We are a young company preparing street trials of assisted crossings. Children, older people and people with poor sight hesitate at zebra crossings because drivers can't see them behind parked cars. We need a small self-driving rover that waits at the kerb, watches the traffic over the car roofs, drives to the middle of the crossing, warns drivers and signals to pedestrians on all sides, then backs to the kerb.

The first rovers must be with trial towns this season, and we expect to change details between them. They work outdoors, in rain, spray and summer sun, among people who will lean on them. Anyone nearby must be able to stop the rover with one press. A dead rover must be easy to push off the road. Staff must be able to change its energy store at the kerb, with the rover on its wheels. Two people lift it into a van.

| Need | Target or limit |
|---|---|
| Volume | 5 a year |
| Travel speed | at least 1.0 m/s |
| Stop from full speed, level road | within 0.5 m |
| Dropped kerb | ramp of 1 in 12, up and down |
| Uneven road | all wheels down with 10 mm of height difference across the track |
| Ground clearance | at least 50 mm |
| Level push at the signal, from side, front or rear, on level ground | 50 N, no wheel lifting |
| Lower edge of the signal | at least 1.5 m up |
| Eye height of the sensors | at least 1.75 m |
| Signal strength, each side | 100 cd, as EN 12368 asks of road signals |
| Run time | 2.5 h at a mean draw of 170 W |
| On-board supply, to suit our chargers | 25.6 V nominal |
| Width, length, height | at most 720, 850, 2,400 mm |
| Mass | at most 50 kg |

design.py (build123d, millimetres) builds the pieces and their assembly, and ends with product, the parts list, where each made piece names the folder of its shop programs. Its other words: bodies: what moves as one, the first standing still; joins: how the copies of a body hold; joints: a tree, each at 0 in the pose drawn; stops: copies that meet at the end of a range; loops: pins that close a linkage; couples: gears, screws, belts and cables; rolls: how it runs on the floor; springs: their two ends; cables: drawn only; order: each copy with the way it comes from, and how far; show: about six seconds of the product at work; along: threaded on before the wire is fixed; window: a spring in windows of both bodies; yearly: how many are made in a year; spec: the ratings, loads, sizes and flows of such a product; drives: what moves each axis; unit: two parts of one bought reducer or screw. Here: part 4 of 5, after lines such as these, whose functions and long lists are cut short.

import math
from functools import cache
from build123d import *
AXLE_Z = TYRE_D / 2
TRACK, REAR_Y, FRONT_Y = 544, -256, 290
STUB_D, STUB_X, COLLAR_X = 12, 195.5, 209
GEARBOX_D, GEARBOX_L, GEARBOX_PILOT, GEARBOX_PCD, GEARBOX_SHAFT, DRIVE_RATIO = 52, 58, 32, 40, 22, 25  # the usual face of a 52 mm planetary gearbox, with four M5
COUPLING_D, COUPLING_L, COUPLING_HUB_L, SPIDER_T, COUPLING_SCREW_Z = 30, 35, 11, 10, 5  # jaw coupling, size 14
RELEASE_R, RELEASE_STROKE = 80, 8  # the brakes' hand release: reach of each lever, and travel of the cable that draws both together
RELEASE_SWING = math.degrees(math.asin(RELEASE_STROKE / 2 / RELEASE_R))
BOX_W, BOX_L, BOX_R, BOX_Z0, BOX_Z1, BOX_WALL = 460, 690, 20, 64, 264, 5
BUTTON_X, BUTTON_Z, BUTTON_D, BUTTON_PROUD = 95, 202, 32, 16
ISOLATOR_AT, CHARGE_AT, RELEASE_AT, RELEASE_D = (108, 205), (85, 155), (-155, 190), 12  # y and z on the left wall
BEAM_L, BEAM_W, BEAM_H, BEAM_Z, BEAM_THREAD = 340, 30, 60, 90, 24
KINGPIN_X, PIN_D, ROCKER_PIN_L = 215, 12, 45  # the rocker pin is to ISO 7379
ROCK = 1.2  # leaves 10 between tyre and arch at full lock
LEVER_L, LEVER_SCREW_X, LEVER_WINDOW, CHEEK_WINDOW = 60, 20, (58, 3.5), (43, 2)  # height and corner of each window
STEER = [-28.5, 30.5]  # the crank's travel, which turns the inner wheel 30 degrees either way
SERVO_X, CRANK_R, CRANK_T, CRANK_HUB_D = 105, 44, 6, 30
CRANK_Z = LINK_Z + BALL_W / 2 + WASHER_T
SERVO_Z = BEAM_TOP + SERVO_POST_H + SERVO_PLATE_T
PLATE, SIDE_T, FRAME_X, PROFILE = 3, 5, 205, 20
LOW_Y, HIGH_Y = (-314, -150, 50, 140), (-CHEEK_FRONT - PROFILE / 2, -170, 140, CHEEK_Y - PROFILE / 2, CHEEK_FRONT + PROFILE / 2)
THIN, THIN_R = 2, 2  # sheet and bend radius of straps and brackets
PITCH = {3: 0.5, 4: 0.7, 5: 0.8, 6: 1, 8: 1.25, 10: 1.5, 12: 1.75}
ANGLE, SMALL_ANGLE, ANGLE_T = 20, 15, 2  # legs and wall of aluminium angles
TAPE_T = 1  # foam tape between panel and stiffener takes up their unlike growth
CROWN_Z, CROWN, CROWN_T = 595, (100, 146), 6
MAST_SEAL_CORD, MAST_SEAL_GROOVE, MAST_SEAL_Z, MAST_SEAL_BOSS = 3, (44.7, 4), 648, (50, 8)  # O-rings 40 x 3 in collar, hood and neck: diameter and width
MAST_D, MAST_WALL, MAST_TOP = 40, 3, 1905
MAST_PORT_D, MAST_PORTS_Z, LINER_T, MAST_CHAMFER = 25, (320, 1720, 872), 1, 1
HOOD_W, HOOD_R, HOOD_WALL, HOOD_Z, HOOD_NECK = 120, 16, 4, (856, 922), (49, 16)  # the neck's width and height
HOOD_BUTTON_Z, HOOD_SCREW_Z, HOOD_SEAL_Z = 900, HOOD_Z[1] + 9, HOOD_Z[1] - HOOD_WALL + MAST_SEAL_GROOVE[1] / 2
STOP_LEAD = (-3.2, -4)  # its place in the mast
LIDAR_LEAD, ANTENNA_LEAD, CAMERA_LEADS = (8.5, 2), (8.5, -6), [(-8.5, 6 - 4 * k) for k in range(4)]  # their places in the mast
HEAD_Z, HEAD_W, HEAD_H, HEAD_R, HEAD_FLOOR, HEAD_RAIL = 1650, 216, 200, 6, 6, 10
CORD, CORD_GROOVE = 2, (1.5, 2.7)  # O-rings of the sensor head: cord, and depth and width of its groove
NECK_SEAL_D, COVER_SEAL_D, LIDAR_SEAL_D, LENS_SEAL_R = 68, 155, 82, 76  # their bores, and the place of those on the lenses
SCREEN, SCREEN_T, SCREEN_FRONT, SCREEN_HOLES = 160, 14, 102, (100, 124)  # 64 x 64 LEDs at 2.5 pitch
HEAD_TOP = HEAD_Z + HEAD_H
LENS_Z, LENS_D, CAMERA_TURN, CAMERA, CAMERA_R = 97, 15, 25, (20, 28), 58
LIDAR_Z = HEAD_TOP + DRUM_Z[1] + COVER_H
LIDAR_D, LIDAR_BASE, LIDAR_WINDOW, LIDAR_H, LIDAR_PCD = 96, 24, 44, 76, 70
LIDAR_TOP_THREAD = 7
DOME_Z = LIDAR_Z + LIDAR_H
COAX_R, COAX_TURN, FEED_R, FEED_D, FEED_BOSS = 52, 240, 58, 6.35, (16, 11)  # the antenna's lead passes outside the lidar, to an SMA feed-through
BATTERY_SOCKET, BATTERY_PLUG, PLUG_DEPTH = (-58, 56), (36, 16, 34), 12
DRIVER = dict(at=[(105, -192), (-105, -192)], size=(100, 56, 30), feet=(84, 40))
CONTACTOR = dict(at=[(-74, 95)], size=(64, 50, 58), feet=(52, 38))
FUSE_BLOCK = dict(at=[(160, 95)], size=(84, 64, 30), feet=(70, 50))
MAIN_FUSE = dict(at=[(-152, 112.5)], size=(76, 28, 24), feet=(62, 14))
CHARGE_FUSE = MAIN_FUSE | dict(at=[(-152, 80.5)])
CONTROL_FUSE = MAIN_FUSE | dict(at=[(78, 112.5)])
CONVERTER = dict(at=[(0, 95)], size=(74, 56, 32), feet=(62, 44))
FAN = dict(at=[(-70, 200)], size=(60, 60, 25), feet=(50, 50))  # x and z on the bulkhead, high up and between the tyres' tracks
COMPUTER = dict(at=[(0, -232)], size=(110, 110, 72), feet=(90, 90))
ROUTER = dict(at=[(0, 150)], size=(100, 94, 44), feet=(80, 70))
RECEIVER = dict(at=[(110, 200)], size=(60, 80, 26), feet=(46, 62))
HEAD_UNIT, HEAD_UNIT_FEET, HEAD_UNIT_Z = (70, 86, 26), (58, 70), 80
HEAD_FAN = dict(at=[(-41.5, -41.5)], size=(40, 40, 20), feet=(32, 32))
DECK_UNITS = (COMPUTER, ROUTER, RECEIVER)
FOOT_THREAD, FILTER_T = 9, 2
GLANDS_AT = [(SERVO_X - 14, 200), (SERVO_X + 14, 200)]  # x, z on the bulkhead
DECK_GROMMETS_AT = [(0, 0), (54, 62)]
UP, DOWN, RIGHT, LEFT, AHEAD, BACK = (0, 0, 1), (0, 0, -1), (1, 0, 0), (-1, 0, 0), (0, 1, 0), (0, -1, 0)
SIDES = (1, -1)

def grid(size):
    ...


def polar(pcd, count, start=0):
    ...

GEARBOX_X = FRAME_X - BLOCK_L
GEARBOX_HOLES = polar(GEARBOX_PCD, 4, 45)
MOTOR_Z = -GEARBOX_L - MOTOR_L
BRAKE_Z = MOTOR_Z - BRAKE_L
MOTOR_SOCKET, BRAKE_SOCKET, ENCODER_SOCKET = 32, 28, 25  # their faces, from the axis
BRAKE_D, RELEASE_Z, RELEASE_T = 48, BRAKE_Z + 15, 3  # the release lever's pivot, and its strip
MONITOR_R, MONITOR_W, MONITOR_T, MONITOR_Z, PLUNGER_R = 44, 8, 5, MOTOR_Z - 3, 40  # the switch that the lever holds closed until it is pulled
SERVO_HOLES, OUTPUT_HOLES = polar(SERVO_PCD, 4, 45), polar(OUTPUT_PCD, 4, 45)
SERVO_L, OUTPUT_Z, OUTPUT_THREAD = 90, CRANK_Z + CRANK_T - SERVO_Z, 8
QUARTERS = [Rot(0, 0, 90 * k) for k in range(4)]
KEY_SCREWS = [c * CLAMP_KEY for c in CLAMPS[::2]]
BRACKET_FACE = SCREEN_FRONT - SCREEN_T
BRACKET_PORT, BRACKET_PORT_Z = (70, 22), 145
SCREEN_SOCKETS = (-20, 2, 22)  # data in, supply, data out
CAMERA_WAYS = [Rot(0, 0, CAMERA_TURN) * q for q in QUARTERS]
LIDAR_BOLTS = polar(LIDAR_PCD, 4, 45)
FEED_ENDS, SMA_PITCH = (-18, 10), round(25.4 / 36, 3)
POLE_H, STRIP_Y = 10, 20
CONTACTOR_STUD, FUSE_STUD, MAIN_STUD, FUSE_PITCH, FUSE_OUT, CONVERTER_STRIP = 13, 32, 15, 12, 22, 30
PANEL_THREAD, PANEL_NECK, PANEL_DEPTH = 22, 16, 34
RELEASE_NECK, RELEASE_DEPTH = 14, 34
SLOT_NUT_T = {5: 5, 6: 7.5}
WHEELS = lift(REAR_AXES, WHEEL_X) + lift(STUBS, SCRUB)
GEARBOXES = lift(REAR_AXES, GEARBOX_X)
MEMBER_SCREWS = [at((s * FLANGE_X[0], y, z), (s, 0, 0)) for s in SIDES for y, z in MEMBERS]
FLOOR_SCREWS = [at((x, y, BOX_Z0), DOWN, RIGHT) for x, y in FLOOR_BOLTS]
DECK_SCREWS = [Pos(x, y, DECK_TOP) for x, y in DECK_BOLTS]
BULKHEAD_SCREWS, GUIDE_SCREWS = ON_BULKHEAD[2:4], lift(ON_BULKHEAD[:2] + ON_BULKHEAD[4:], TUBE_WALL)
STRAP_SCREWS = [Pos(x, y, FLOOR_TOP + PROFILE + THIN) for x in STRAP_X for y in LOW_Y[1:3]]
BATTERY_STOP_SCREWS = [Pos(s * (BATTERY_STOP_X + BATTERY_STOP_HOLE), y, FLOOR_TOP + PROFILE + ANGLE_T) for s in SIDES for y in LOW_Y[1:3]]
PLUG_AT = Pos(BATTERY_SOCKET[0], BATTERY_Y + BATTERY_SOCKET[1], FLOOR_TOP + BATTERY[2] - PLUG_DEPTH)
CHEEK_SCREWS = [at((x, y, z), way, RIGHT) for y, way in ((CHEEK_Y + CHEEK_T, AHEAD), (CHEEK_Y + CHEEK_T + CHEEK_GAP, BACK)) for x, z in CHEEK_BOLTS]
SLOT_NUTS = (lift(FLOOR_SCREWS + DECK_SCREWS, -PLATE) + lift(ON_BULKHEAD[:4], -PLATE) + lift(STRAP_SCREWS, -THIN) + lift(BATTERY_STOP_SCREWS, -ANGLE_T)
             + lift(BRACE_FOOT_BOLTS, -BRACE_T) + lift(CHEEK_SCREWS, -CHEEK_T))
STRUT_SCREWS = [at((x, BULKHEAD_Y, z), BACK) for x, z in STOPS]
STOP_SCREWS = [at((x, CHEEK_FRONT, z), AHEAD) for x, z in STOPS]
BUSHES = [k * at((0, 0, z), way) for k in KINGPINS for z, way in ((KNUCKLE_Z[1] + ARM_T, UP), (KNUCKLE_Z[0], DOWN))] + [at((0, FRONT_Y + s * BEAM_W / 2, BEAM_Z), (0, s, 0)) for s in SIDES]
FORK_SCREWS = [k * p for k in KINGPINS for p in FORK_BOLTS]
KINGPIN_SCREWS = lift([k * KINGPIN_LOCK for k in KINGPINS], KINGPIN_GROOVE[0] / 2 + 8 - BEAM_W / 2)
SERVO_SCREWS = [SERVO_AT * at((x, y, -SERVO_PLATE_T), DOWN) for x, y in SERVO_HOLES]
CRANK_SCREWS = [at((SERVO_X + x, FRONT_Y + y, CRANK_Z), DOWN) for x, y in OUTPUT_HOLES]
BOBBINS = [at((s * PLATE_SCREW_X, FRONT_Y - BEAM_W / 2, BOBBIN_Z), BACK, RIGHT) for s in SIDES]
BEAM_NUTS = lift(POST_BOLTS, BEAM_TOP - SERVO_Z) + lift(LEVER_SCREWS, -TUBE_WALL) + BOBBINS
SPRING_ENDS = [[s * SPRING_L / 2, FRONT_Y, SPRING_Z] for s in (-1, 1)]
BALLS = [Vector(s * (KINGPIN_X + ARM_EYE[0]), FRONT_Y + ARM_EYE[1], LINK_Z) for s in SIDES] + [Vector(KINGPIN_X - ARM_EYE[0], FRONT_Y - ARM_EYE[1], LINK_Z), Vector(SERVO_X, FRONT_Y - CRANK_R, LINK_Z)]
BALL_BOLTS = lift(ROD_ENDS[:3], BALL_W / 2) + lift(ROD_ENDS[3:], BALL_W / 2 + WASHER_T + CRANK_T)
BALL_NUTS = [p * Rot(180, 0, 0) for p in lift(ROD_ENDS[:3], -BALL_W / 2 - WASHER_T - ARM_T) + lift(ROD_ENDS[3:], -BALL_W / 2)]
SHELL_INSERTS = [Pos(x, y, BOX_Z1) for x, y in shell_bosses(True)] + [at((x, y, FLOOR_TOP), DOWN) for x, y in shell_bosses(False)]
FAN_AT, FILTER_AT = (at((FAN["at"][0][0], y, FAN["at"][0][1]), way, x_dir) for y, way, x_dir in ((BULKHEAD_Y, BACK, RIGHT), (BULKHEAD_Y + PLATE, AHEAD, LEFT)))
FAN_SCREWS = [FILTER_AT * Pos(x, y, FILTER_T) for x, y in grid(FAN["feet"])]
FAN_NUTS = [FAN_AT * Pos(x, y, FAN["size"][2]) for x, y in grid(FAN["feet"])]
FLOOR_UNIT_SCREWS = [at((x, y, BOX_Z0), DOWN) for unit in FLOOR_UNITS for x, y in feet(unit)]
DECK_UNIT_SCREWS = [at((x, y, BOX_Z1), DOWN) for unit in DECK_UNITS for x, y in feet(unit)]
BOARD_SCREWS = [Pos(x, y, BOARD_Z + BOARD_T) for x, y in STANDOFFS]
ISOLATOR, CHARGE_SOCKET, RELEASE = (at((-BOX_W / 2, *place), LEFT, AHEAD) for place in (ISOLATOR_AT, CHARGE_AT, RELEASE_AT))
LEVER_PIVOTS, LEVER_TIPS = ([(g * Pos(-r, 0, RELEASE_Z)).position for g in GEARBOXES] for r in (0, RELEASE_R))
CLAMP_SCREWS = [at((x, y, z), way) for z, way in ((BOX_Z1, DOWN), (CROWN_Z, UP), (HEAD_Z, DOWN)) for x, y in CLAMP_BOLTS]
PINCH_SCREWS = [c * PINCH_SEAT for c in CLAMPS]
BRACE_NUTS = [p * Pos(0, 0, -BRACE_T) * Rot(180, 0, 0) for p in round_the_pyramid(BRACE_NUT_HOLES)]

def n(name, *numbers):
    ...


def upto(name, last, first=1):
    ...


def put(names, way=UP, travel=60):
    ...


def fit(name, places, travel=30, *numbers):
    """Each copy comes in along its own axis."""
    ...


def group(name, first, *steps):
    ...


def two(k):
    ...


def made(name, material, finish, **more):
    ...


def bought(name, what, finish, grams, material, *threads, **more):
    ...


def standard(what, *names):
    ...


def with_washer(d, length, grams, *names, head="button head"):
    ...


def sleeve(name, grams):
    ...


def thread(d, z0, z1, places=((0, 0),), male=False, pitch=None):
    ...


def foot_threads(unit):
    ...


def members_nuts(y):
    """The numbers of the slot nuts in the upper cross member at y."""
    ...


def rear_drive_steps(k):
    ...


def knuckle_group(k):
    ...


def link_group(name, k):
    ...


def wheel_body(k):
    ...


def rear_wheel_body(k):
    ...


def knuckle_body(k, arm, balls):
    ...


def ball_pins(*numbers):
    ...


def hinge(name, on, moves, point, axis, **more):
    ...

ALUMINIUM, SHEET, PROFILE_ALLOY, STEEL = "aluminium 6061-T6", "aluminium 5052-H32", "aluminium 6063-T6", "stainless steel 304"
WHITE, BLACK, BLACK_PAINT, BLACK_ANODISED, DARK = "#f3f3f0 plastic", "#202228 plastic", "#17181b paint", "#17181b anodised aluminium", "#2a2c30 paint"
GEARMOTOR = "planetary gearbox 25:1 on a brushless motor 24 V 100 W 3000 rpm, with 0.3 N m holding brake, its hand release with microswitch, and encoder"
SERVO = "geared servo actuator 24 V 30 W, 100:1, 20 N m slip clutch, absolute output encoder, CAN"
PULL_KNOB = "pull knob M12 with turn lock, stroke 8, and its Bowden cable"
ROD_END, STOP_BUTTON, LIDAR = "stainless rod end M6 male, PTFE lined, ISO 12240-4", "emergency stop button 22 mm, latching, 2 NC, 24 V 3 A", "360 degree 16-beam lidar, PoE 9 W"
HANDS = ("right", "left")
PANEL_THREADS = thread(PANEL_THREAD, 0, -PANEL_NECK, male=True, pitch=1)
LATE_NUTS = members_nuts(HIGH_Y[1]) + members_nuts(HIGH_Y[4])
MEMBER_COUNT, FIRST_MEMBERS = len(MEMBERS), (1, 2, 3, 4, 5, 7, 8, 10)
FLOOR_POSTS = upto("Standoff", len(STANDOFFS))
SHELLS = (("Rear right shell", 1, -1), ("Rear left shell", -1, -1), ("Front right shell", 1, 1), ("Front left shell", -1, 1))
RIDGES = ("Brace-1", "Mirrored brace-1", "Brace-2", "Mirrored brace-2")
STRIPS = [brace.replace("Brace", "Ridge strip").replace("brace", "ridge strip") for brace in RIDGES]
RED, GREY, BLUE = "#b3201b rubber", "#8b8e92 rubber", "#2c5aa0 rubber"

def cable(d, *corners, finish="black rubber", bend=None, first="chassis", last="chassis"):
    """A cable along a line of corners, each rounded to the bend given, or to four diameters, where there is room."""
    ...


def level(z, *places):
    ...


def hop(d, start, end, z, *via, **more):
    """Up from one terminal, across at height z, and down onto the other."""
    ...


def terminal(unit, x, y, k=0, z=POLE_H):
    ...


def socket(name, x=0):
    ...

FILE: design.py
def supply_loom():
    plus, minus = ((PLUG_AT * Pos(s * 8, 0, BATTERY_PLUG[2])).position for s in (-1, 1))
    back, lug = PANEL_DEPTH - BOX_W / 2, POLE_H / 2
    switch, charge = ([(back, y + s * 4.5, z) for s in SIDES] for y, z in (ISOLATOR_AT, CHARGE_AT))
    fused, live, earth = terminal(MAIN_FUSE, -MAIN_STUD, 0), terminal(CONTACTOR, 0, CONTACTOR_STUD), terminal(FUSE_BLOCK, -FUSE_STUD, 0)
    charge_in, charge_out, control_out, control_in = (terminal(unit, s * MAIN_STUD, 0) for unit in (CHARGE_FUSE, CONTROL_FUSE) for s in SIDES)
    beside = lambda stud, x, y: Vector(stud) + (x, y, -lug)
    fan_lead = (FAN_AT * Pos(27, -17, FAN["size"][2])).position
    return [hop(5.5, plus, terminal(MAIN_FUSE, MAIN_STUD, 0), 238, finish=RED), hop(5.5, minus, earth, 238, (-20, 30), (20, 95)),
            cable(5.5, fused, *level(ISOLATOR_AT[1], fused), switch[0], finish=RED),
            cable(5.5, switch[1], *level(ISOLATOR_AT[1], (-120, switch[1][1]), live), live, finish=RED),
            hop(5.5, terminal(CONTACTOR, 0, -CONTACTOR_STUD), terminal(FUSE_BLOCK, FUSE_STUD, 0), 168, (150, 83), finish=RED),
            cable(3.4, charge[1], *level(CHARGE_AT[1], charge_in), charge_in, finish=RED),
            cable(3.4, beside(charge_out, 0, 5), beside(fused, 0, -5), finish=RED),
            cable(3.4, charge[0], *level(CHARGE_AT[1], (-150, charge[0][1]), (-110, earth[1]), (108, earth[1])), beside(earth, -20, 0), beside(earth, -5, 0)),
            cable(3.4, beside(live, 5, 0), *level(live[2] - lug, (-55, live[1]), (-35, 119), (40, 119), control_in), control_in, finish=RED),
            hop(3.4, control_out, socket("supply", 2.5), 120, finish=RED),
            cable(3.4, beside(earth, 0, -5), *level(earth[2] - lug, (earth[0], 60), socket("supply", -2.5)), socket("supply", -2.5)),
            hop(4, socket("contactor"), terminal(CONTACTOR, 26.5, 0, z=-34), 110, (socket("contactor")[0], 50), (terminal(CONTACTOR, 26.5, 0)[0], 50)),
            cable(3, socket("fan"), *level(fan_lead.Z, socket("fan"), (92, -70), (92, 76), (fan_lead.X, 76)), fan_lead),
            cable(5, socket("stop button"), *level(BUTTON_Z, socket("stop button"), (socket("stop button")[0], -275), (BUTTON_X, -275), (BUTTON_X, PANEL_DEPTH - BOX_L / 2)), finish=GREY)]


def drive_loom():
    outlet = [terminal(FUSE_BLOCK, k * FUSE_PITCH, -FUSE_OUT) for k in (-1, 0, 1)]
    loom = [hop(7, outlet[0], terminal(DRIVER, 15, STRIP_Y, 1), 140, (outlet[0][0], LOW_Y[1]), (-40, LOW_Y[1])), hop(7, outlet[1], terminal(DRIVER, 15, STRIP_Y), 156, (outlet[1][0], -120)),
            hop(4, socket("drive bus"), terminal(DRIVER, 38, STRIP_Y), 124, finish=BLUE),
            hop(4, terminal(DRIVER, -38, STRIP_Y), terminal(DRIVER, 38, STRIP_Y, 1), 124, finish=BLUE)]
    for k, (s, hand) in enumerate(zip(SIDES, HANDS)):
        on_motor = lambda z, r: (s * (GEARBOX_X + z), REAR_Y, AXLE_Z + r)
        brake, encoder, feed = on_motor(BRAKE_Z + 5, BRAKE_SOCKET), on_motor(BRAKE_Z - 6.5, ENCODER_SOCKET), socket(f"{hand} brake")
        loom += [hop(7, terminal(DRIVER, s * 12, -STRIP_Y, k), on_motor(MOTOR_Z + 22, MOTOR_SOCKET), 165),
                 hop(4, terminal(DRIVER, -s * 13, -STRIP_Y, k), on_motor(MOTOR_Z + 9, MOTOR_SOCKET), 148, finish=GREY),
                 hop(4, terminal(DRIVER, -s * 32, -STRIP_Y, k), encoder, 139, (encoder[0], terminal(DRIVER, 0, -STRIP_Y)[1]), finish=GREY),
                 cable(4, feed, *level(172 + 10 * k, feed, (feed[0], -190), (brake[0], -190)), *level(152, brake), brake)]
    # The release cable's sheath bears on the left brake's lever, and its wire pulls the right one.
    (y, z), (right_tip, left_tip), face = RELEASE_AT, LEVER_TIPS, Vector(RELEASE_T / 2, 0)
    way = [(-165, y, z), (-140, -235, z), (-100, REAR_Y, left_tip.Z), left_tip - face]
    wire = cable(1.5, (RELEASE_DEPTH - 6 - BOX_W / 2, y, z), *way, finish="stainless steel", bend=20, first="release knob", last="left brake lever")
    wire["through"].append(["right brake lever", list(right_tip + face), list(RIGHT)])
    loom += [cable(5, (RELEASE_DEPTH - BOX_W / 2, y, z), *way, last="left brake lever"), wire]
    # The stop button's first contact is looped through the switches of both release levers.
    (right_top, _), (right_back, left_back) = ([(s * (GEARBOX_X + MONITOR_Z), REAR_Y - behind, AXLE_Z + r) for s in SIDES] for behind, r in ((0, MONITOR_R), (MONITOR_W / 2, MONITOR_R - 8)))
    button, lane = (BUTTON_X - 6, PANEL_DEPTH - BOX_L / 2), REAR_Y - 30
    loom += [cable(3, *level(BUTTON_Z, button, (button[0], lane), (right_top[0], lane), right_top), right_top, finish=GREY),
             cable(3, *level(right_back[2], right_back, (right_back[0], lane), (left_back[0], lane), left_back), finish=GREY)]
    # Both leads of the servo are gripped in the bulkhead and hang slack ahead of it, for the axle to rock.
    ((left, z), (right, _)), bus = GLANDS_AT, socket("servo bus")
    to_servo = lambda x, end: [(x, 183, z), ((x + end) / 2, 214, z - 8), (end, 248, SERVO_Z + 59), (end, FRONT_Y - 24, SERVO_Z + 59)]
    return loom + [cable(5, outlet[2], *level(z, outlet[2], (left, outlet[2][1])), *to_servo(left, SERVO_X - 4), last="front axle"),
                   cable(4, bus, *level(z, bus, (bus[0], 118), (right, 118)), *to_servo(right, SERVO_X + 4), finish=BLUE, last="front axle")]


COMPUTER_Y, ROUTER_Y, RECEIVER_Y = (unit["at"][0][1] + s * (unit["size"][1] / 2 + 4) for unit, s in zip(DECK_UNITS, (1, -1, -1)))  # the faces of their sockets


def deck_loom():
    """It keeps to the right of the mast, out of the battery's way."""
    (x, y), bus, outlet = DECK_GROMMETS_AT[1], socket("computer bus"), [terminal(CONVERTER, CONVERTER_STRIP, v) for v in (0, 12)]
    to_computer = lambda lane, end, z: level(z, (lane, -125), (end, -150), (end, COMPUTER_Y))
    return [hop(5, socket("converter"), terminal(CONVERTER, CONVERTER_STRIP, -14), 129, (90, 81)),
            cable(4, outlet[0], *level(138, outlet[0], (x - 3, y - 3)), (x - 3, y - 3, 285), *to_computer(x - 3, 32, 285)),
            cable(4, outlet[1], *level(146, outlet[1], (x - 1, y + 4.5)), *level(285, (x - 1, y + 4.5), (38, 88), (38, ROUTER_Y))),
            cable(4, bus, *level(174, bus, (105, y - 12), (x + 4, y - 2)), (x + 4, y - 2, 292), *to_computer(x + 4, 22, 292), finish=BLUE),
            cable(5, *level(292, (24, ROUTER_Y), (24, 72), (40, 40)), *to_computer(40, 12, 299), finish=GREY),
            cable(4, *level(280, (96, RECEIVER_Y), (96, 136), (69, 104)), *to_computer(69, 42, 280), finish=GREY)]


def mast_loom():
    (low, high, port), feed, unit_x = MAST_PORTS_Z, socket("head"), BRACKET_FACE - THIN - HEAD_UNIT[2] / 2
    side, lens = HEAD_UNIT[0] / 2, HEAD_TOP + LENS_Z
    round_mast = lambda r, turn, z: (*polar(2 * r, 1, turn)[0], z)
    loop = [(CAMERA_WAYS[0] * Pos(40 * u, 40 * v)).position for u, v in ((1, 0), (1, 1), (-1, 1), (-1, -1), (0, -1))]

    def from_router(x0, z0, x, y, port_x, port_y):
        return [*level(z0, (x0, ROUTER_Y), (x0, 76)), *level(low - 1.5, (x, 30), (x, y), (port_x, y), (port_x, port_y))]
    # The leads of lidar and antenna lie in a loop in the drum, so that they are plugged before the cover goes on.
    loom = [cable(6, feed, *level(222, feed, (-3.5, 3)), *level(high + 4, (-3.5, 3), (-3.5, -64), (unit_x, -64), (unit_x, -side))),
            cable(5, *from_router(10, 300, 62, -62, 3, 3), *level(high - 4, (3, 3), (3, -64), (-unit_x, -64), (-unit_x, -side)), finish=GREY),
            cable(5, *from_router(-4, 300, 53, -53, *LIDAR_LEAD), *level(lens - 19, LIDAR_LEAD, *loop, (0, 0)), (0, 0, LIDAR_Z - 8), finish=GREY),
            cable(2.8, *level(280, (112, RECEIVER_Y), (112, 134), (74, 92)), *level(low + 4, (72, 20), (72, -42), (ANTENNA_LEAD[0], -42), ANTENNA_LEAD),
                  *level(lens + 18, ANTENNA_LEAD), *[round_mast(40, -30 + 60 * k, lens + 18) for k in range(4)], round_mast(32, 215, lens + 12), round_mast(36, COAX_TURN, lens + 8),
                  *[round_mast(FEED_R, COAX_TURN, z) for z in (lens + 8, LIDAR_Z + FEED_ENDS[0])]),
            cable(2.8, *[round_mast(r, COAX_TURN, z) for r, z in ((FEED_R, LIDAR_Z + FEED_ENDS[1]), (FEED_R, LIDAR_Z + 20), (COAX_R, DOME_Z - 15), (COAX_R, DOME_Z + 13), (28, DOME_Z + 13))])]
    for k, way in enumerate(CAMERA_WAYS):
        (x, y), z = CAMERA_LEADS[k], low - 4.8 + 3.2 * k
        loom += [cable(2.8, *level(290 + 6 * k, (x, COMPUTER_Y), (x, -120)), *level(z, (x, -40), (x, y)),
                       *level(lens, (x, y), *[(way * Pos(r, 0)).position for r in (33, CAMERA_R - CAMERA[0] / 2 - 5)]))]
    # The stop buttons on the mast are looped in series with the one on the rear wall.
    start, (x, y), r = (BUTTON_X + 6, PANEL_DEPTH - BOX_L / 2), STOP_LEAD, HOOD_W / 2 - PANEL_DEPTH + 9
    loom += [cable(4, *level(BUTTON_Z, start, (start[0], -290)), *level(234, (start[0], -290), (x, y)), *level(port, (x, y), (0, -r)), (0, -r, HOOD_BUTTON_Z - 10), finish=GREY),
             *[cable(4, *level(HOOD_BUTTON_Z, *[(q * Pos(*p)).position for p in ((10, -r), (r, -r), (r, -10))]), finish=GREY) for q in QUARTERS[:3]]]
    return loom


def head_loom():
    x, side, z = BRACKET_FACE - THIN - HEAD_UNIT[2] / 2, HEAD_UNIT[0] / 2, HEAD_Z + HEAD_FLOOR + BRACKET_PORT_Z
    top = HEAD_Z + HEAD_FLOOR + HEAD_UNIT_Z + HEAD_UNIT[1] / 2
    fan_lead = Vector(*HEAD_FAN["at"][0], HEAD_Z + HEAD_FLOOR + HEAD_FAN["size"][2]) + (10, -17, 0)
    data_in, supply, data_out = ([[(q * Pos(u, -r, z)).position for r in (BRACKET_FACE - 24, BRACKET_FACE - 4)] for q in QUARTERS] for u in SCREEN_SOCKETS)
    return [*[cable(3.5, *level(top - 14, (x, s * side), (x, s * 58)), *supply[k], finish=RED) for k, s in ((0, -1), (2, 1))],
            cable(3.5, (supply[1][0].X, supply[1][0].Y, top), *supply[1], finish=RED),
            cable(3.5, *level(top - 30, (x, side), (x, 58), (-40, 58)), (-40, supply[3][0].Y, z), supply[3][1], finish=RED),
            cable(3, *level(top - 55, (x, side), (x, 58), (-x, 58), (-x, side)), finish=RED),
            cable(2.5, *level(top - 76, (x, -side), (x, fan_lead.Y), fan_lead), fan_lead, finish=RED),
            cable(3, (data_in[3][0].X, data_in[3][0].Y, top), *data_in[3], finish=GREY),
            *[cable(3, *data_out[k - 1][::-1], *data_in[k], finish=GREY) for k in range(3)]]


product = {
    "name": "Pedestrian crossing rover",
    "yearly": 5,
    "pieces": {
        **made("Floor", SHEET, BLACK_PAINT), **made("Deck", SHEET, BLACK_PAINT), **made("Bulkhead", SHEET, BLACK_PAINT),
        **made("Side plate", ALUMINIUM, BLACK_ANODISED), **made("Cheek", ALUMINIUM, BLACK_ANODISED), **made("Servo plate", ALUMINIUM, BLACK_ANODISED),
        **made("Cross member", PROFILE_ALLOY, "aluminium"), **made("Strut", PROFILE_ALLOY, BLACK_ANODISED), **made("Beam", PROFILE_ALLOY, BLACK_ANODISED),
        **made("Battery stop", PROFILE_ALLOY, "aluminium"), **made("Battery strap", SHEET, "aluminium"), **made("Motor block", ALUMINIUM, "aluminium"), **made("Bearing housing", ALUMINIUM, BLACK_ANODISED),
        **made("Wheel shaft", "steel C45", "zinc steel"), **made("Knuckle", "steel C45", BLACK_PAINT), **made("Bearing spacer", STEEL, "stainless steel"),
        **made("Rear hub", ALUMINIUM, "aluminium"), **made("Front hub", ALUMINIUM, "aluminium"), **made("Rim half", ALUMINIUM, "aluminium"), **made("Hub cap", "PA12", WHITE),
        **made("Fork", ALUMINIUM, BLACK_ANODISED), **made("Pivot sleeve", ALUMINIUM, "aluminium"), **made("Rocker stop", ALUMINIUM, BLACK_ANODISED), **made("Servo post", ALUMINIUM, BLACK_ANODISED),
        **made("Right arm", STEEL, BLACK_PAINT), **made("Left arm", STEEL, BLACK_PAINT), **made("Crank", STEEL, BLACK_PAINT),
        **made("Rocker lever", PROFILE_ALLOY, BLACK_ANODISED), **made("Rocker spring", STEEL, "blackened steel"), **made("Axle guide", PROFILE_ALLOY, BLACK_ANODISED),
        **made("Guide bobbin", STEEL, "stainless steel"), **made("Kingpin", STEEL, "stainless steel"),
        **made("Tie rod", STEEL, "stainless steel"), **made("Drag link", STEEL, BLACK_PAINT),
        **made("Rear right shell", "ASA", BLACK), **made("Rear left shell", "ASA", BLACK), **made("Front right shell", "ASA", BLACK), **made("Front left shell", "ASA", BLACK),
        **made("Brace", SHEET, "aluminium"), **made("Mirrored brace", SHEET, "aluminium"), **made("Crown plate", SHEET, "aluminium"),
        **made("End panel", "ASA", WHITE), **made("Side panel", "ASA", WHITE), **made("Ridge strip", "ASA", WHITE), **made("Mirrored ridge strip", "ASA", WHITE), **made("Apex collar", "PA12", WHITE),
        **made("End stiffener", PROFILE_ALLOY, "aluminium"), **made("Side stiffener", PROFILE_ALLOY, "aluminium"), **made("Sill", SHEET, BLACK_PAINT),

        **made("Mast", ALUMINIUM, "white paint"), **made("Mast clamp", ALUMINIUM, "aluminium"), **made("Loom grip", "rubber", "black rubber"),
        **made("Button hood", "ASA", "#f2c11d plastic"), **made("Hood plate", "ASA", "#f2c11d plastic"),
        **made("Signal box", "ASA", WHITE), **made("Signal lid", "ASA", WHITE), **made("Window", "acrylic", "#45484c clear"), **made("Screen bracket", SHEET, BLACK_ANODISED),
        **made("Camera housing", "PA12", WHITE), **made("Camera cover", "PA12", WHITE), **made("Dome plate", "ASA", WHITE), **made("Dome", "PA12", WHITE),
        **made("Control board", "FR4", "green plastic"),

        **bought("Tyre", "foam-filled ribbed tyre 200 x 50", "black rubber", 650, "rubber"),
        **bought("Gearbox", GEARMOTOR, "steel", 430, "steel", thread(5, 0, -9, GEARBOX_HOLES)), **bought("Gearbox output", GEARMOTOR, "steel", 220, "steel"),
        **bought("Drive motor", GEARMOTOR, DARK, 560, "steel"), **bought("Drive rotor", GEARMOTOR, "steel", 210, "steel"),
        **bought("Drive brake", GEARMOTOR, "zinc steel", 220, "steel"), **bought("Brake lever", GEARMOTOR, "zinc steel", 25, "steel"), **bought("Drive encoder", GEARMOTOR, "black plastic", 30, "PBT"),
        **bought("Coupling hub", "steel hub for a jaw coupling size 14, bore 12 with keyway", "steel", 55, "steel",
                 [{"male": False, "d": 4, "pitch": PITCH[4], "from": [0, -COUPLING_D / 2, COUPLING_SCREW_Z], "to": [0, -STUB_D / 2, COUPLING_SCREW_Z]}]),
        **bought("Coupling spider", "polyurethane spider for a jaw coupling size 14, 98 Shore A, 12.5 N m", "#b3201b rubber", 4, "TPE"),
        **bought("Hub key", "parallel key DIN 6885 A 5 x 5 x 20", "steel", 4, "steel"), **bought("Coupling key", "parallel key DIN 6885 A 4 x 4 x 12", "steel", 1.5, "steel"),
        **bought("Shaft seal", "lip seal DIN 3760 20 x 30 x 7", "black rubber", 6, "rubber NBR"), **bought("Circlip", "circlip DIN 472 35 x 1.5", "blackened steel", 3.5, "spring steel", flexible=True),
        **bought("Flanged bush", "dry-running polymer flanged bush 12 x 14 x 12, ISO 3547", "#3a3c40 plastic", 1, "PA6-GF30"),
        **bought("Bearing washer", "small washer ISO 7092 M12, 13 x 20 x 2", "zinc steel", 3, "steel"),
        **bought("Rocker pin", "stainless shoulder screw ISO 7379 12 x 45, M10", "stainless steel", 62, "stainless steel", thread(10, -ROCKER_PIN_L, -ROCKER_PIN_L - 16, male=True)),
        **bought("Steering servo", SERVO, DARK, 560, "aluminium", thread(4, 0, 8, SERVO_HOLES)), **bought("Servo output", SERVO, "steel", 80, "steel", thread(4, OUTPUT_Z, OUTPUT_Z + OUTPUT_THREAD, OUTPUT_HOLES)),
        **bought("Rod end", ROD_END, "stainless steel", 16, "stainless steel", [{"male": True, "d": 6, "pitch": PITCH[6], "from": [14, 0, 0], "to": [36, 0, 0]}]), **bought("Rod end ball", ROD_END, "stainless steel", 5, "stainless steel"),
        **bought("Slot nut", "T-slot nut M5 with spring ball, slot 6", "zinc steel", 2.5, "steel", thread(5, -0.5, -SLOT_NUT_T[5])), **bought("Beam nut", "T-slot nut M6 with spring ball, slot 8", "zinc steel", 7, "steel", thread(6, -0.5, -SLOT_NUT_T[6])),

        **bought("Battery", "LiFePO4 battery 25.6 V 20 Ah with BMS protection, thermistor, handle and socket, 40 A", "#27406e plastic", 5000, "ABS"),
        **bought("Battery plug", "keyed touch-proof battery plug, 2 poles, 50 A", "#8b8e92 plastic", 30, "PC"),
        **bought("Strap pad", "self-adhesive EPDM foam tape 25 x 4", "black rubber", 3, "foam"),
        **bought("Motor driver", "brushless motor driver 24 V 15 A, CAN", "#a3261d paint", 210, "aluminium", foot_threads(DRIVER)),
        **bought("Fan", "fan 60 x 60 x 25, 24 V 2 W", "black plastic", 60, "PBT"), **bought("Fan filter", "louvred filter for a 60 mm fan", "black plastic", 15, "PA6"),
        **bought("Contactor", "DC contactor 50 A, coil 24 V 3 W", "black plastic", 220, "PBT", foot_threads(CONTACTOR)),
        **bought("Fuse block", "blade fuse block 15 A, 15 A, 5 A with negative bus", "black plastic", 120, "PBT", foot_threads(FUSE_BLOCK)),
        **bought("Main fuse", "bolt-down fuse 30 A in its holder", "black plastic", 60, "PBT", foot_threads(MAIN_FUSE)),
        **bought("Charge fuse", "bolt-down fuse 10 A in its holder", "black plastic", 60, "PBT", foot_threads(CHARGE_FUSE)),
        **bought("Control fuse", "bolt-down fuse 10 A in its holder", "black plastic", 60, "PBT", foot_threads(CONTROL_FUSE)),
        **bought("Converter", "DC-DC converter 24 V to 12 V 8 A", "aluminium", 260, "aluminium", foot_threads(CONVERTER)),
        **bought("Computer", "embedded AI computer 12 V 40 W with fan", DARK, 870, "aluminium", foot_threads(COMPUTER)),
        **bought("Router", "5G and Wi-Fi router with PoE switch, 12 V 8 W", "aluminium", 530, "aluminium", foot_threads(ROUTER)),
        **bought("Position receiver", "RTK satellite receiver with inertial sensor, USB 5 V 1 W", "#2d5a9c paint", 130, "aluminium", foot_threads(RECEIVER)),
        **bought("Stop button", STOP_BUTTON, "chrome", 45, "zinc", PANEL_THREADS), **bought("Stop button cap", STOP_BUTTON, "#c4141c plastic", 12, "PC"),
        **bought("Isolator", "rotary battery isolator switch 22 mm, 50 A, IP65", "#c4141c plastic", 70, "PA6", PANEL_THREADS),
        **bought("Charge socket", "charging socket 22 mm, 2 poles, 30 V 10 A, with cap", "black plastic", 35, "PA6", PANEL_THREADS),
        **bought("Release body", PULL_KNOB, "nickel", 27, "brass", thread(RELEASE_D, 0, -RELEASE_NECK, male=True, pitch=1.5)), **bought("Release knob", PULL_KNOB, "black plastic", 15, "PA6"),
        **bought("Panel nut", "panel nut M22 x 1", "nickel", 7, "brass", thread(PANEL_THREAD, 0, 4, pitch=1)), **bought("Grommet", "grommet 16 x 22 x 3", "black rubber", 3, "rubber EPDM"),
        **bought("Port liner", "rubber edge liner for a 3 mm wall", "black rubber", 1, "rubber EPDM"), **bought("Head fan", "fan 40 x 40 x 20, 5 V 1 W", "black plastic", 28, "PBT"),
        **bought("LED screen", "outdoor RGB LED matrix display 160 x 160, 64 x 64, 5000 cd/m2, 5 V 20 W", "#101012 plastic", 190, "PC", thread(3, 0, 7, grid(SCREEN_HOLES))),
        **bought("Head converter", "DC-DC converter 24 V to 5 V 20 A", "aluminium", 240, "aluminium", thread(3, 0, FOOT_THREAD, grid(HEAD_UNIT_FEET))),
        **bought("Screen controller", "controller for LED matrix screens, Ethernet, 5 V 4 W", "#1f6b3a plastic", 110, "ABS", thread(3, 0, FOOT_THREAD, grid(HEAD_UNIT_FEET))),
        **bought("Camera", "wide-angle GMSL camera, 9 V 1 W over coax", "black plastic", 45, "aluminium", thread(3, 0, 6, [(0, s * 9) for s in SIDES])),
        **bought("Lidar", LIDAR, "#d9dadc paint", 740, "aluminium", thread(4, 0, 8, LIDAR_BOLTS), thread(3, LIDAR_H, LIDAR_H - LIDAR_TOP_THREAD, LIDAR_BOLTS)), **bought("Lidar window", LIDAR, "#08080a plastic", 45, "PC"),
        **bought("Antenna", "multi-band helical satellite antenna, adhesive base, 3.3 V", "black plastic", 60, "ASA"),
        **bought("Feed-through", "sealed SMA bulkhead coupler, IP67", "nickel", 7, "brass", thread(FEED_D, 0, FEED_ENDS[0], male=True, pitch=SMA_PITCH)),
        **bought("Feed-through nut", "SMA nut 1/4-36", "nickel", 0.5, "brass", thread(FEED_D, 0, 2, pitch=SMA_PITCH)),
        **bought("Lid seal", "self-adhesive EPDM sponge strip 2 x 2", "black rubber", 1, "foam"),

        **bought("End tape", f"double-sided acrylic foam tape {ANGLE} x {TAPE_T}", "#8b8e92 rubber", 4, "foam"),
        **bought("Side tape", f"double-sided acrylic foam tape {SMALL_ANGLE} x {TAPE_T}", "#8b8e92 rubber", 4, "foam"),
        **sleeve("Ridge", 1.1), **sleeve("Box", 0.4), **sleeve("Cover", 0.25), **sleeve("Dome plate", 0.15),

        **with_washer(5, 10, 3.2, "Floor screw", "Deck screw", "Bulkhead screw", "Brace screw"), **with_washer(5, 8, 2.9, "Battery stop screw", "Strap screw"), **with_washer(5, 20, 4.7, "Strut screw"),
        **with_washer(4, 12, 2.1, "Floor unit screw", "Deck unit screw", "Lidar screw"), **with_washer(4, 8, 1.7, "Panel screw"), **with_washer(4, 16, 2.5, "Clamp screw"),
        **with_washer(3, 10, 0.9, "Head unit screw", "Dome plate screw"), **with_washer(6, 12, 7, "Lever screw", head="socket cap"),
        # The other screws in metal are set with medium threadlocker; those that pass through plastics have a nylon patch.
        **standard("BEARING 6202", "Bearing inner ring", "Bearing outer ring"),
        **standard("ISO7380 M5x20", "Member screw"), **standard("ISO7380 M5x12", "Cheek screw", "Guide screw", "Crown screw"),
        **standard("ISO7380 M4x10", "Shell screw"),
        **standard("ISO7380 M4x12", "Servo screw", "Crank screw", "Neck screw", "Key screw"), **standard("ISO7380 M4x14", "Ridge screw"),
        **standard("ISO7380 M4x16", "Lid screw"), **standard("ISO7380 M4x35", "Fan screw"),
        **standard("ISO7380 M3x6", "Bracket screw"), **standard("ISO7380 M3x14", "Cover screw"), **standard("ISO7380 M3x16", "Neck cross screw"), **standard("ISO7380 M3x30", "Head fan screw"),
        **standard("ISO7380 M3x8", "Board screw", "Screen screw", "Dome screw", "Hood screw", "Hood plate screw"),
        **standard("ISO4762 M3x16", "Camera screw"), **standard("ISO4762 M5x14", "Gearbox screw", "Arm screw"), **standard("ISO4762 M5x25", "Pinch screw"), **standard("ISO4762 M5x60", "Stop screw"),
        **standard("ISO4762 M6x16", "Wheel screw", "Bobbin screw"), **standard("ISO4762 M6x25", "Housing screw", "Ball bolt"), **standard("ISO4762 M6x40", "Post screw"), **standard("ISO4762 M8x35", "Fork screw"),
        **standard("ISO4026 M5x8", "Kingpin screw"), **standard("ISO4026 M4x6", "Coupling screw"), **standard("ISO4026 M3x6", "Collar screw"),
        **standard("ISO10511 M12", "Wheel nut"), **standard("ISO10511 M10", "Rocker nut"), **standard("ISO10511 M6", "Ball nut"), **standard("ISO4035 M6", "Link nut"),
        **standard("ISO10511 M4", "Fan nut"), **standard("ISO10511 M3", "Head fan nut"),
        **standard("ISO7089 M12", "Hub washer"), **standard("ISO7089 M6", "Ball washer"), **standard("NYLON M3", "Cover washer"),
        **standard("INSERT M4x8", "Shell insert", "Post insert", "Neck insert"), **standard("INSERT M3x4", "Bracket insert", "Collar insert"), **standard("INSERT M3x5", "Cover insert", "Dome insert", "Hood insert"),
        **standard("CLINCH M4", "Brace nut", "Sill nut"), **standard("CLINCH M5", "Crown nut", "Guide nut"), **standard("STANDOFF M3x12", "Standoff"),
        **standard("GLAND M12", "Gland"), **standard("ISO4035 M12x1.5", "Gland nut", "Release nut"), **standard(f"ORING {MAST_D}x{MAST_SEAL_CORD}", "Mast seal"),
        **{f"{name} seal": {"bought": f"ORING {d}x{CORD}"} for name, d in (("Neck", NECK_SEAL_D), ("Lens", LENS_D), ("Cover", COVER_SEAL_D), ("Lidar", LIDAR_SEAL_D))},
    },
    "bodies": {
        "chassis": ["Floor-1"],
        **{f"rear {hand} wheel": rear_wheel_body(k) for k, hand in enumerate(HANDS, 1)},
        **{f"{hand} rotor": [f"Drive rotor-{k}"] for k, hand in enumerate(HANDS, 1)},
        **{f"{hand} brake lever": [f"Brake lever-{k}"] for k, hand in enumerate(HANDS, 1)},
        "release knob": ["Release knob-1"],
        "front axle": ["Beam-1", "Pivot sleeve-1", *n("Flanged bush", 5, 6), *upto("Fork", 2), *upto("Fork screw", 4), *upto("Kingpin", 2), "Servo plate-1", *upto("Servo post", 2),
                       *upto("Beam nut", len(BEAM_NUTS)), *upto("Post screw", 2), "Steering servo-1", *upto("Servo screw", 4), *upto("Kingpin screw", 2),
                       "Rocker lever-1", *upto("Lever screw", 2), *upto("Guide bobbin", 2), *upto("Bobbin screw", 2)],
        "right knuckle": knuckle_body(1, "Right arm-1", (1, 3)),
        "left knuckle": knuckle_body(2, "Left arm-1", (2,)),
        **{f"front {hand} wheel": wheel_body(k + 2) + [f"Front hub-{k}", f"Circlip-{k + 2}", *n("Bearing outer ring", k + 2, k + 6)] for k, hand in enumerate(HANDS, 1)},
        "crank": ["Servo output-1", "Crank-1", *upto("Crank screw", 4), *ball_pins(4)],
        "tie rod": ["Tie rod-1", *n("Rod end", 1, 2), *n("Link nut", 1, 2)],
        "drag link": ["Drag link-1", *n("Rod end", 3, 4), *n("Link nut", 3, 4)],
    },
    "joins": [
        *[[f"Bearing inner ring-{j}", f"Wheel shaft-{k}", "press"] for k in (1, 2) for j in (k, k + 4)],
        *[[f"Bearing outer ring-{j}", f"Front hub-{k}", "press"] for k in (1, 2) for j in (k + 2, k + 6)],
        *[[f"Shaft seal-{k}", f"Bearing housing-{k}", "press"] for k in (1, 2)],
        *[[f"Flanged bush-{k}", seat, "press"] for k, seat in enumerate(n("Knuckle", 1, 1, 2, 2) + n("Pivot sleeve", 1, 1), 1)], ["Pivot sleeve-1", "Beam-1", "press"],
        *[[f"Coupling spider-{k}", f"Coupling hub-{j}", "press"] for k in (1, 2) for j in (k, k + 2)], ["Loom grip-1", "Mast-1", "press"],
        # The beads are stretched onto the rim and clamped between its halves
        *[[f"Tyre-{k}", f"Rim half-{j}", "press"] for k in range(1, 5) for j in (k, k + 4)],
        # Standoffs and sheet nuts are clinched: the sheet flows into their undercut
        *[[post, "Floor-1", "press"] for post in FLOOR_POSTS], *[[copy, "Crown plate-1", "press"] for copy in upto("Crown nut", 4)],
        *[[f"Brace nut-{j}", brace, "press"] for k, brace in enumerate(RIDGES, 1) for j in two(k)],
        *[[f"Sill nut-{j}", f"Sill-{k}", "press"] for k in (1, 2) for j in two(k)], *[[copy, "Bulkhead-1", "press"] for copy in upto("Guide nut", 2)],
        # Inserts are knurled and melted in
        *[[f"Shell insert-{k}", f"{name}-1", "press"] for name, sx, sy in SHELLS for k, p in enumerate(SHELL_INSERTS, 1) if p.position.X * sx > 0 and p.position.Y * sy > 0],
        *[[copy, host, "press"] for copies, host in ((upto("Bracket insert", 8) + upto("Post insert", 4), "Signal box-1"), (upto("Neck insert", 4) + upto("Cover insert", 4), "Camera housing-1"),
                                                     (upto("Dome insert", 3), "Dome-1"), (upto("Collar insert", 3), "Apex collar-1"), (upto("Hood insert", 4), "Button hood-1")) for copy in copies],
        # The split sleeves spring into their holes
        *[[f"Ridge sleeve-{j}", strip, "press"] for k, strip in enumerate(STRIPS, 1) for j in two(k)],
        *[[copy, host, "press"] for copies, host in ((upto("Box sleeve", 3), "Signal box-1"), (upto("Cover sleeve", 4), "Camera cover-1"), (upto("Dome plate sleeve", 4), "Dome plate-1")) for copy in copies],
        *[[f"Circlip-{k}", f"Bearing housing-{k}", "snap"] for k in (1, 2)], *[[f"Circlip-{k + 2}", f"Front hub-{k}", "snap"] for k in (1, 2)],
        *[[f"Hub cap-{k}", f"Rim half-{k + 4}", "snap"] for k in range(1, 5)],
        *[[f"Grommet-{k}", "Deck-1", "snap"] for k in (1, 2)], *[[f"Port liner-{k}", "Mast-1", "snap"] for k in (1, 2, 3)],
        *[[copy, "Mast-1", "press"] for copy in upto("Mast seal", 3)], *[[copy, "Camera housing-1", "snap"] for copy in upto("Lens seal", 4)], ["Cover seal-1", "Camera cover-1", "snap"],
        ["Battery plug-1", "Battery-1", "press"],  # its contacts grip
        *[[clamp, "Mast-1", "clamp"] for clamp in upto("Mast clamp", 3)],
        *[[f"Strap pad-{k}", f"Battery strap-{k}", "glue"] for k in (1, 2)], ["Antenna-1", "Dome plate-1", "glue"], ["Lid seal-1", "Signal lid-1", "glue"],  # all are self-adhesive
        *[[pane, "Signal box-1", "glue"] for pane in upto("Window", 4)],  # bedded in silicone
        *[[f"{name} tape-{k}", f"{name} {part}-{k}", "glue"] for name in ("End", "Side") for part in ("panel", "stiffener") for k in (1, 2)],  # the tape sticks on both faces
    ],
    # The stop buttons' stroke, the isolator's turn and the fans' impellers lie within bought units and have no joint here
    "joints": [
        *[hinge(f"rear {hand} wheel", "chassis", f"rear {hand} wheel", WHEELS[k].position, LEFT) for k, hand in enumerate(HANDS)],
        *[hinge(f"{hand} rotor", "chassis", f"{hand} rotor", GEARBOXES[k].position, LEFT) for k, hand in enumerate(HANDS)],
        hinge("rocker", "chassis", "front axle", (0, FRONT_Y, BEAM_Z), AHEAD, range=[-ROCK, ROCK]),
        dict(name="brake release", type="slide", on="chassis", moves="release knob", at=list(RELEASE.position), axis=list(LEFT), range=[0, RELEASE_STROKE], holds_by=["Release knob-1", "Release body-1"]),
        *[hinge(f"{hand} brake lever", "chassis", f"{hand} brake lever", LEVER_PIVOTS[k], (0, -SIDES[k], 0), range=[0, RELEASE_SWING]) for k, hand in enumerate(HANDS)],
        hinge("steering", "front axle", "crank", (SERVO_X, FRONT_Y, CRANK_Z), UP, range=STEER),
        *[hinge(f"{hand} kingpin", "front axle", f"{hand} knuckle", (SIDES[k] * KINGPIN_X, FRONT_Y, AXLE_Z), UP) for k, hand in enumerate(HANDS)],
        *[hinge(f"front {hand} wheel", f"{hand} knuckle", f"front {hand} wheel", WHEELS[k + 2].position, LEFT) for k, hand in enumerate(HANDS)],
        # Both links have a ball at each end, and can roll a few degrees about their length
        hinge("drag link", "crank", "drag link", BALLS[3], UP),
        hinge("tie rod", "right knuckle", "tie rod", BALLS[0], UP),
    ],
    "loops": [{"between": ["drag link", "right knuckle"], "at": list(BALLS[2]), "axis": UP}, {"between": ["tie rod", "left knuckle"], "at": list(BALLS[1]), "axis": UP}],
    "stops": [{"joint": "rocker", "at": -s * ROCK, "between": ["Beam-1", f"Rocker stop-{k}"]} for k, s in enumerate(SIDES, 1)],
    "couples": [{"follows": f"{hand} rotor", "drive": f"rear {hand} wheel", "ratio": DRIVE_RATIO, "between": [f"Drive rotor-{k}", f"Gearbox output-{k}"], "unit": True} for k, hand in enumerate(HANDS, 1)]
    + [{"follows": f"{hand} brake lever", "drive": "brake release", "ratio": RELEASE_SWING / RELEASE_STROKE, "cable": True} for hand in HANDS],
    "springs": [{"copy": "Rocker spring-1", "from": ["chassis", SPRING_ENDS[0]], "to": ["front axle", SPRING_ENDS[1]], "window": True}],
    # Each drive: 0.32 N m x 25 x 0.85 at 120 rpm, or 1.2 m/s; its driver limits the peak to the coupling's rating. Steering: 0.15 N m x 100 x 0.7.
    "drives": [*[{"joint": f"rear {hand} wheel", "by": [f"Drive motor-{k}", f"Drive rotor-{k}"], "rated": 6.8, "peak": 12, "speed": 720, "brake": True} for k, hand in enumerate(HANDS, 1)],
               {"joint": "steering", "by": ["Steering servo-1", "Servo output-1"], "rated": 10, "peak": 15, "speed": 110}],
    "rolls": {"along": AHEAD, "wheels": [[f"{end} {hand} wheel", f"Tyre-{2 * j + k}"] for j, end in enumerate(("rear", "front")) for k, hand in enumerate(HANDS, 1)]},
    # Rails
    #   25.6 V, 30 A   battery > its plug > main fuse > isolator, in 6 mm2
    #   29.2 V, 10 A   an outside charger > charge socket > charge fuse > main fuse, in 2.5 mm2; it charges with the isolator off
    #   25.6 V, 20 A   drive rail: isolator > contactor > fuse block > 15 A to each motor driver (2 x 2.5 mm2), 5 A to the steering servo (2 x 0.75 mm2)
    #   25.6 V, 8 A    control rail: isolator > 10 A control fuse > control board (2.5 mm2) > 5 A fuse to the converter, 5 A fuse and relay to the head, 2 A fuse to coils, fan and logic
    #   12 V, 8 A      converter > computer (40 W) and router (8 W, and 9 W of PoE for the lidar)
    #   5 V, 20 A      head converter > four screens (20 W each at full white), their controller (4 W) and the head fan (1 W)
    #   5 V, 1 A       the control board's own converter > its processor and CAN transceiver
    # Drives and sensors
    #   drive motors   each on its own driver: phases in 3 x 1.5 mm2 (8 A peak), Hall sensors and encoder in a grey lead each
    #   brakes         control board, sockets "right brake" and "left brake", 0.25 A each; their springs close them without current, and the knob on the left wall opens both by hand
    #   steering       driver and absolute encoder are in the servo: supply from the fuse block, CAN from socket "servo bus"
    #   CAN (blue)     computer > control board > right driver > left driver, with a short stub to the servo; a TVS clamps both lines at each of the board's three sockets
    #   stop buttons   all five in series on socket "stop button": one set of contacts feeds the contactor's coil and both brakes, the other is read by the processor
    #   brake release  a switch on each lever, in series with that first contact: while a brake is opened by hand, the drives have no supply and the signal is dark
    #   contactor, fan control board, sockets "contactor" and "fan"; the processor's watchdog drops the contactor
    #   signal         the board's relay feeds the head, and the processor reads that rail back; the screens go dark when the computer's heartbeat fails,
    #                  when the watchdog trips or when any stop button is pressed
    #   cameras        one coax each to the computer, which also feeds them; lidar and screen controller: Ethernet to the router
    #   antenna        coax to the position receiver, which hangs on the computer's USB
    # A lead is drawn from terminal to terminal, without its lugs, plugs and ties, and one with several cores as one
    "cables": supply_loom() + drive_loom() + deck_loom() + mast_loom() + head_loom(),
    "order": [
        {"put": ["Floor-1"]}, *put(FLOOR_POSTS, DOWN, 25),
        # Frame
        *put(upto("Cross member", 4)), *put("Side plate-2", LEFT), *put("Cross member-10"), *put(n("Cross member", 5, 7, 8)), *fit("Member screw", MEMBER_SCREWS, 30, *[MEMBER_COUNT + k for k in FIRST_MEMBERS]),
        *put([f"Slot nut-{k}" for k in range(1, len(SLOT_NUTS) + 1) if k not in LATE_NUTS], RIGHT, 2 * FRAME_X + 20),
        *put("Side plate-1", RIGHT), *fit("Member screw", MEMBER_SCREWS, 30, *FIRST_MEMBERS), *fit("Floor screw", FLOOR_SCREWS),
        *group("bulkhead", "Bulkhead-1", put(upto("Guide nut", 2), BACK), put(upto("Gland", 2) + ["Fan filter-1"], AHEAD), put(upto("Gland nut", 2) + ["Fan-1"], BACK),
               fit("Fan screw", FAN_SCREWS, 45), fit("Fan nut", FAN_NUTS)),
        {"put": ["@bulkhead"], "path": [[0, 45, 0], [0, 0, 230]]}, *fit("Bulkhead screw", BULKHEAD_SCREWS), *put(upto("Axle guide", 2), AHEAD), *fit("Guide screw", GUIDE_SCREWS, 150),
        *put(upto("Strut", 2), DOWN, 90), *fit("Strut screw", STRUT_SCREWS), *put("Cheek-1", AHEAD, 90), *fit("Cheek screw", CHEEK_SCREWS, 30, 1, 2),
        # Rear drives
        *rear_drive_steps(1), *rear_drive_steps(2),
        # Front axle
        *knuckle_group(1), *knuckle_group(2), *link_group("Tie rod", 1), *link_group("Drag link", 2),
        *group("servo", ["Steering servo-1", "Servo output-1"], put("Servo plate-1", DOWN), fit("Servo screw", SERVO_SCREWS), put("Crank-1", DOWN), fit("Crank screw", CRANK_SCREWS)),
        *group("front axle", "Beam-1", put("Pivot sleeve-1", AHEAD), fit("Flanged bush", BUSHES, 30, 5, 6), put(upto("Beam nut", 5), RIGHT, 210), put("Beam nut-6", LEFT),
               put("Fork-1", RIGHT), put("Fork-2", LEFT), fit("Fork screw", FORK_SCREWS, 60), put("@knuckle 1", RIGHT), put("@knuckle 2", LEFT), put(upto("Kingpin", 2), UP, 100),
               fit("Kingpin screw", KINGPIN_SCREWS), put("Rocker lever-1"),
               [{"put": [f"Lever screw-{k}"], "path": [[0, 0, 15], [s * LEVER_L / 2, 0, 0]]} for k, s in enumerate(SIDES, 1)],  # in at the tube's open ends, and driven through its key holes
               put(upto("Guide bobbin", 2), BACK), fit("Bobbin screw", BOBBINS), put(upto("Servo post", 2)), put("@servo"), put(upto("Post screw", 2), UP, 110)),
        {"put": ["@front axle"], "path": [[0, 0, -25], [0, 160, 0]]}, *put(upto("Rocker stop", 2) + ["Rocker spring-1"], AHEAD, 90),
        *group("front member", "Cross member-9", put(n("Slot nut", *members_nuts(HIGH_Y[4])), RIGHT, 2 * FRAME_X + 20), put("Cheek-2", BACK), fit("Cheek screw", CHEEK_SCREWS, 30, 3, 4)),
        *put("@front member", AHEAD), *fit("Member screw", MEMBER_SCREWS, 30, 9, 9 + MEMBER_COUNT), *fit("Stop screw", STOP_SCREWS, 80),
        *put("Rocker pin-1", AHEAD, 90), *put("Rocker nut-1", BACK, 30),
        *put("Ball washer-3", UP, 20), *put("@drag link", BACK, 30), *put("Ball washer-4", BACK, 30), *put(upto("Ball washer", 2), AHEAD), *put("@tie rod", AHEAD),
        *fit("Ball bolt", BALL_BOLTS, 40), *fit("Ball nut", BALL_NUTS),
        # Electrics in the bay
        *put(["Motor driver-1", "Motor driver-2", "Contactor-1", "Fuse block-1", "Main fuse-1", "Charge fuse-1", "Control fuse-1", "Converter-1", "Control board-1", "Battery stop-1"], UP, 220),
        *fit("Floor unit screw", FLOOR_UNIT_SCREWS), *fit("Board screw", BOARD_SCREWS), *fit("Battery stop screw", BATTERY_STOP_SCREWS, 30, 1, 2),
        *[step for k in (1, 2) for step in group(f"strap {k}", f"Battery strap-{k}", put(f"Strap pad-{k}", DOWN, 120)) + put(f"@strap {k}", UP, 200)], *fit("Strap screw", STRAP_SCREWS),
        *group("middle member", "Cross member-6", put(n("Slot nut", *members_nuts(HIGH_Y[1])), RIGHT, 2 * FRAME_X + 20)),
        *put("@middle member"), *fit("Member screw", MEMBER_SCREWS, 30, 6, 6 + MEMBER_COUNT),
        # Deck, mast and braces
        *group("crown", "Crown plate-1", put(upto("Crown nut", 4), DOWN)),
        *group("mast", "Mast-1", put("@crown", DOWN, CROWN_Z - BOX_Z1), put("Mast clamp-2", DOWN, CROWN_Z - BOX_Z1), put("Mast clamp-1", DOWN), fit("Key screw", KEY_SCREWS, 30, 1), fit("Pinch screw", PINCH_SCREWS, 40, 1)),

        *group("deck", "Deck-1", put(n("Grommet", 1, 2)), put("@mast"), put(["Computer-1", "Router-1", "Position receiver-1"]), fit("Clamp screw", CLAMP_SCREWS, 30, 1, 2, 3), fit("Deck unit screw", DECK_UNIT_SCREWS)),
        *put("@deck"), *fit("Deck screw", DECK_SCREWS), *put("Port liner-1", BACK, 20),
        *[step for k, brace in enumerate(RIDGES, 1) for step in group(f"brace {k}", brace, fit("Brace nut", BRACE_NUTS, 8, *two(k))) + put(f"@brace {k}")],
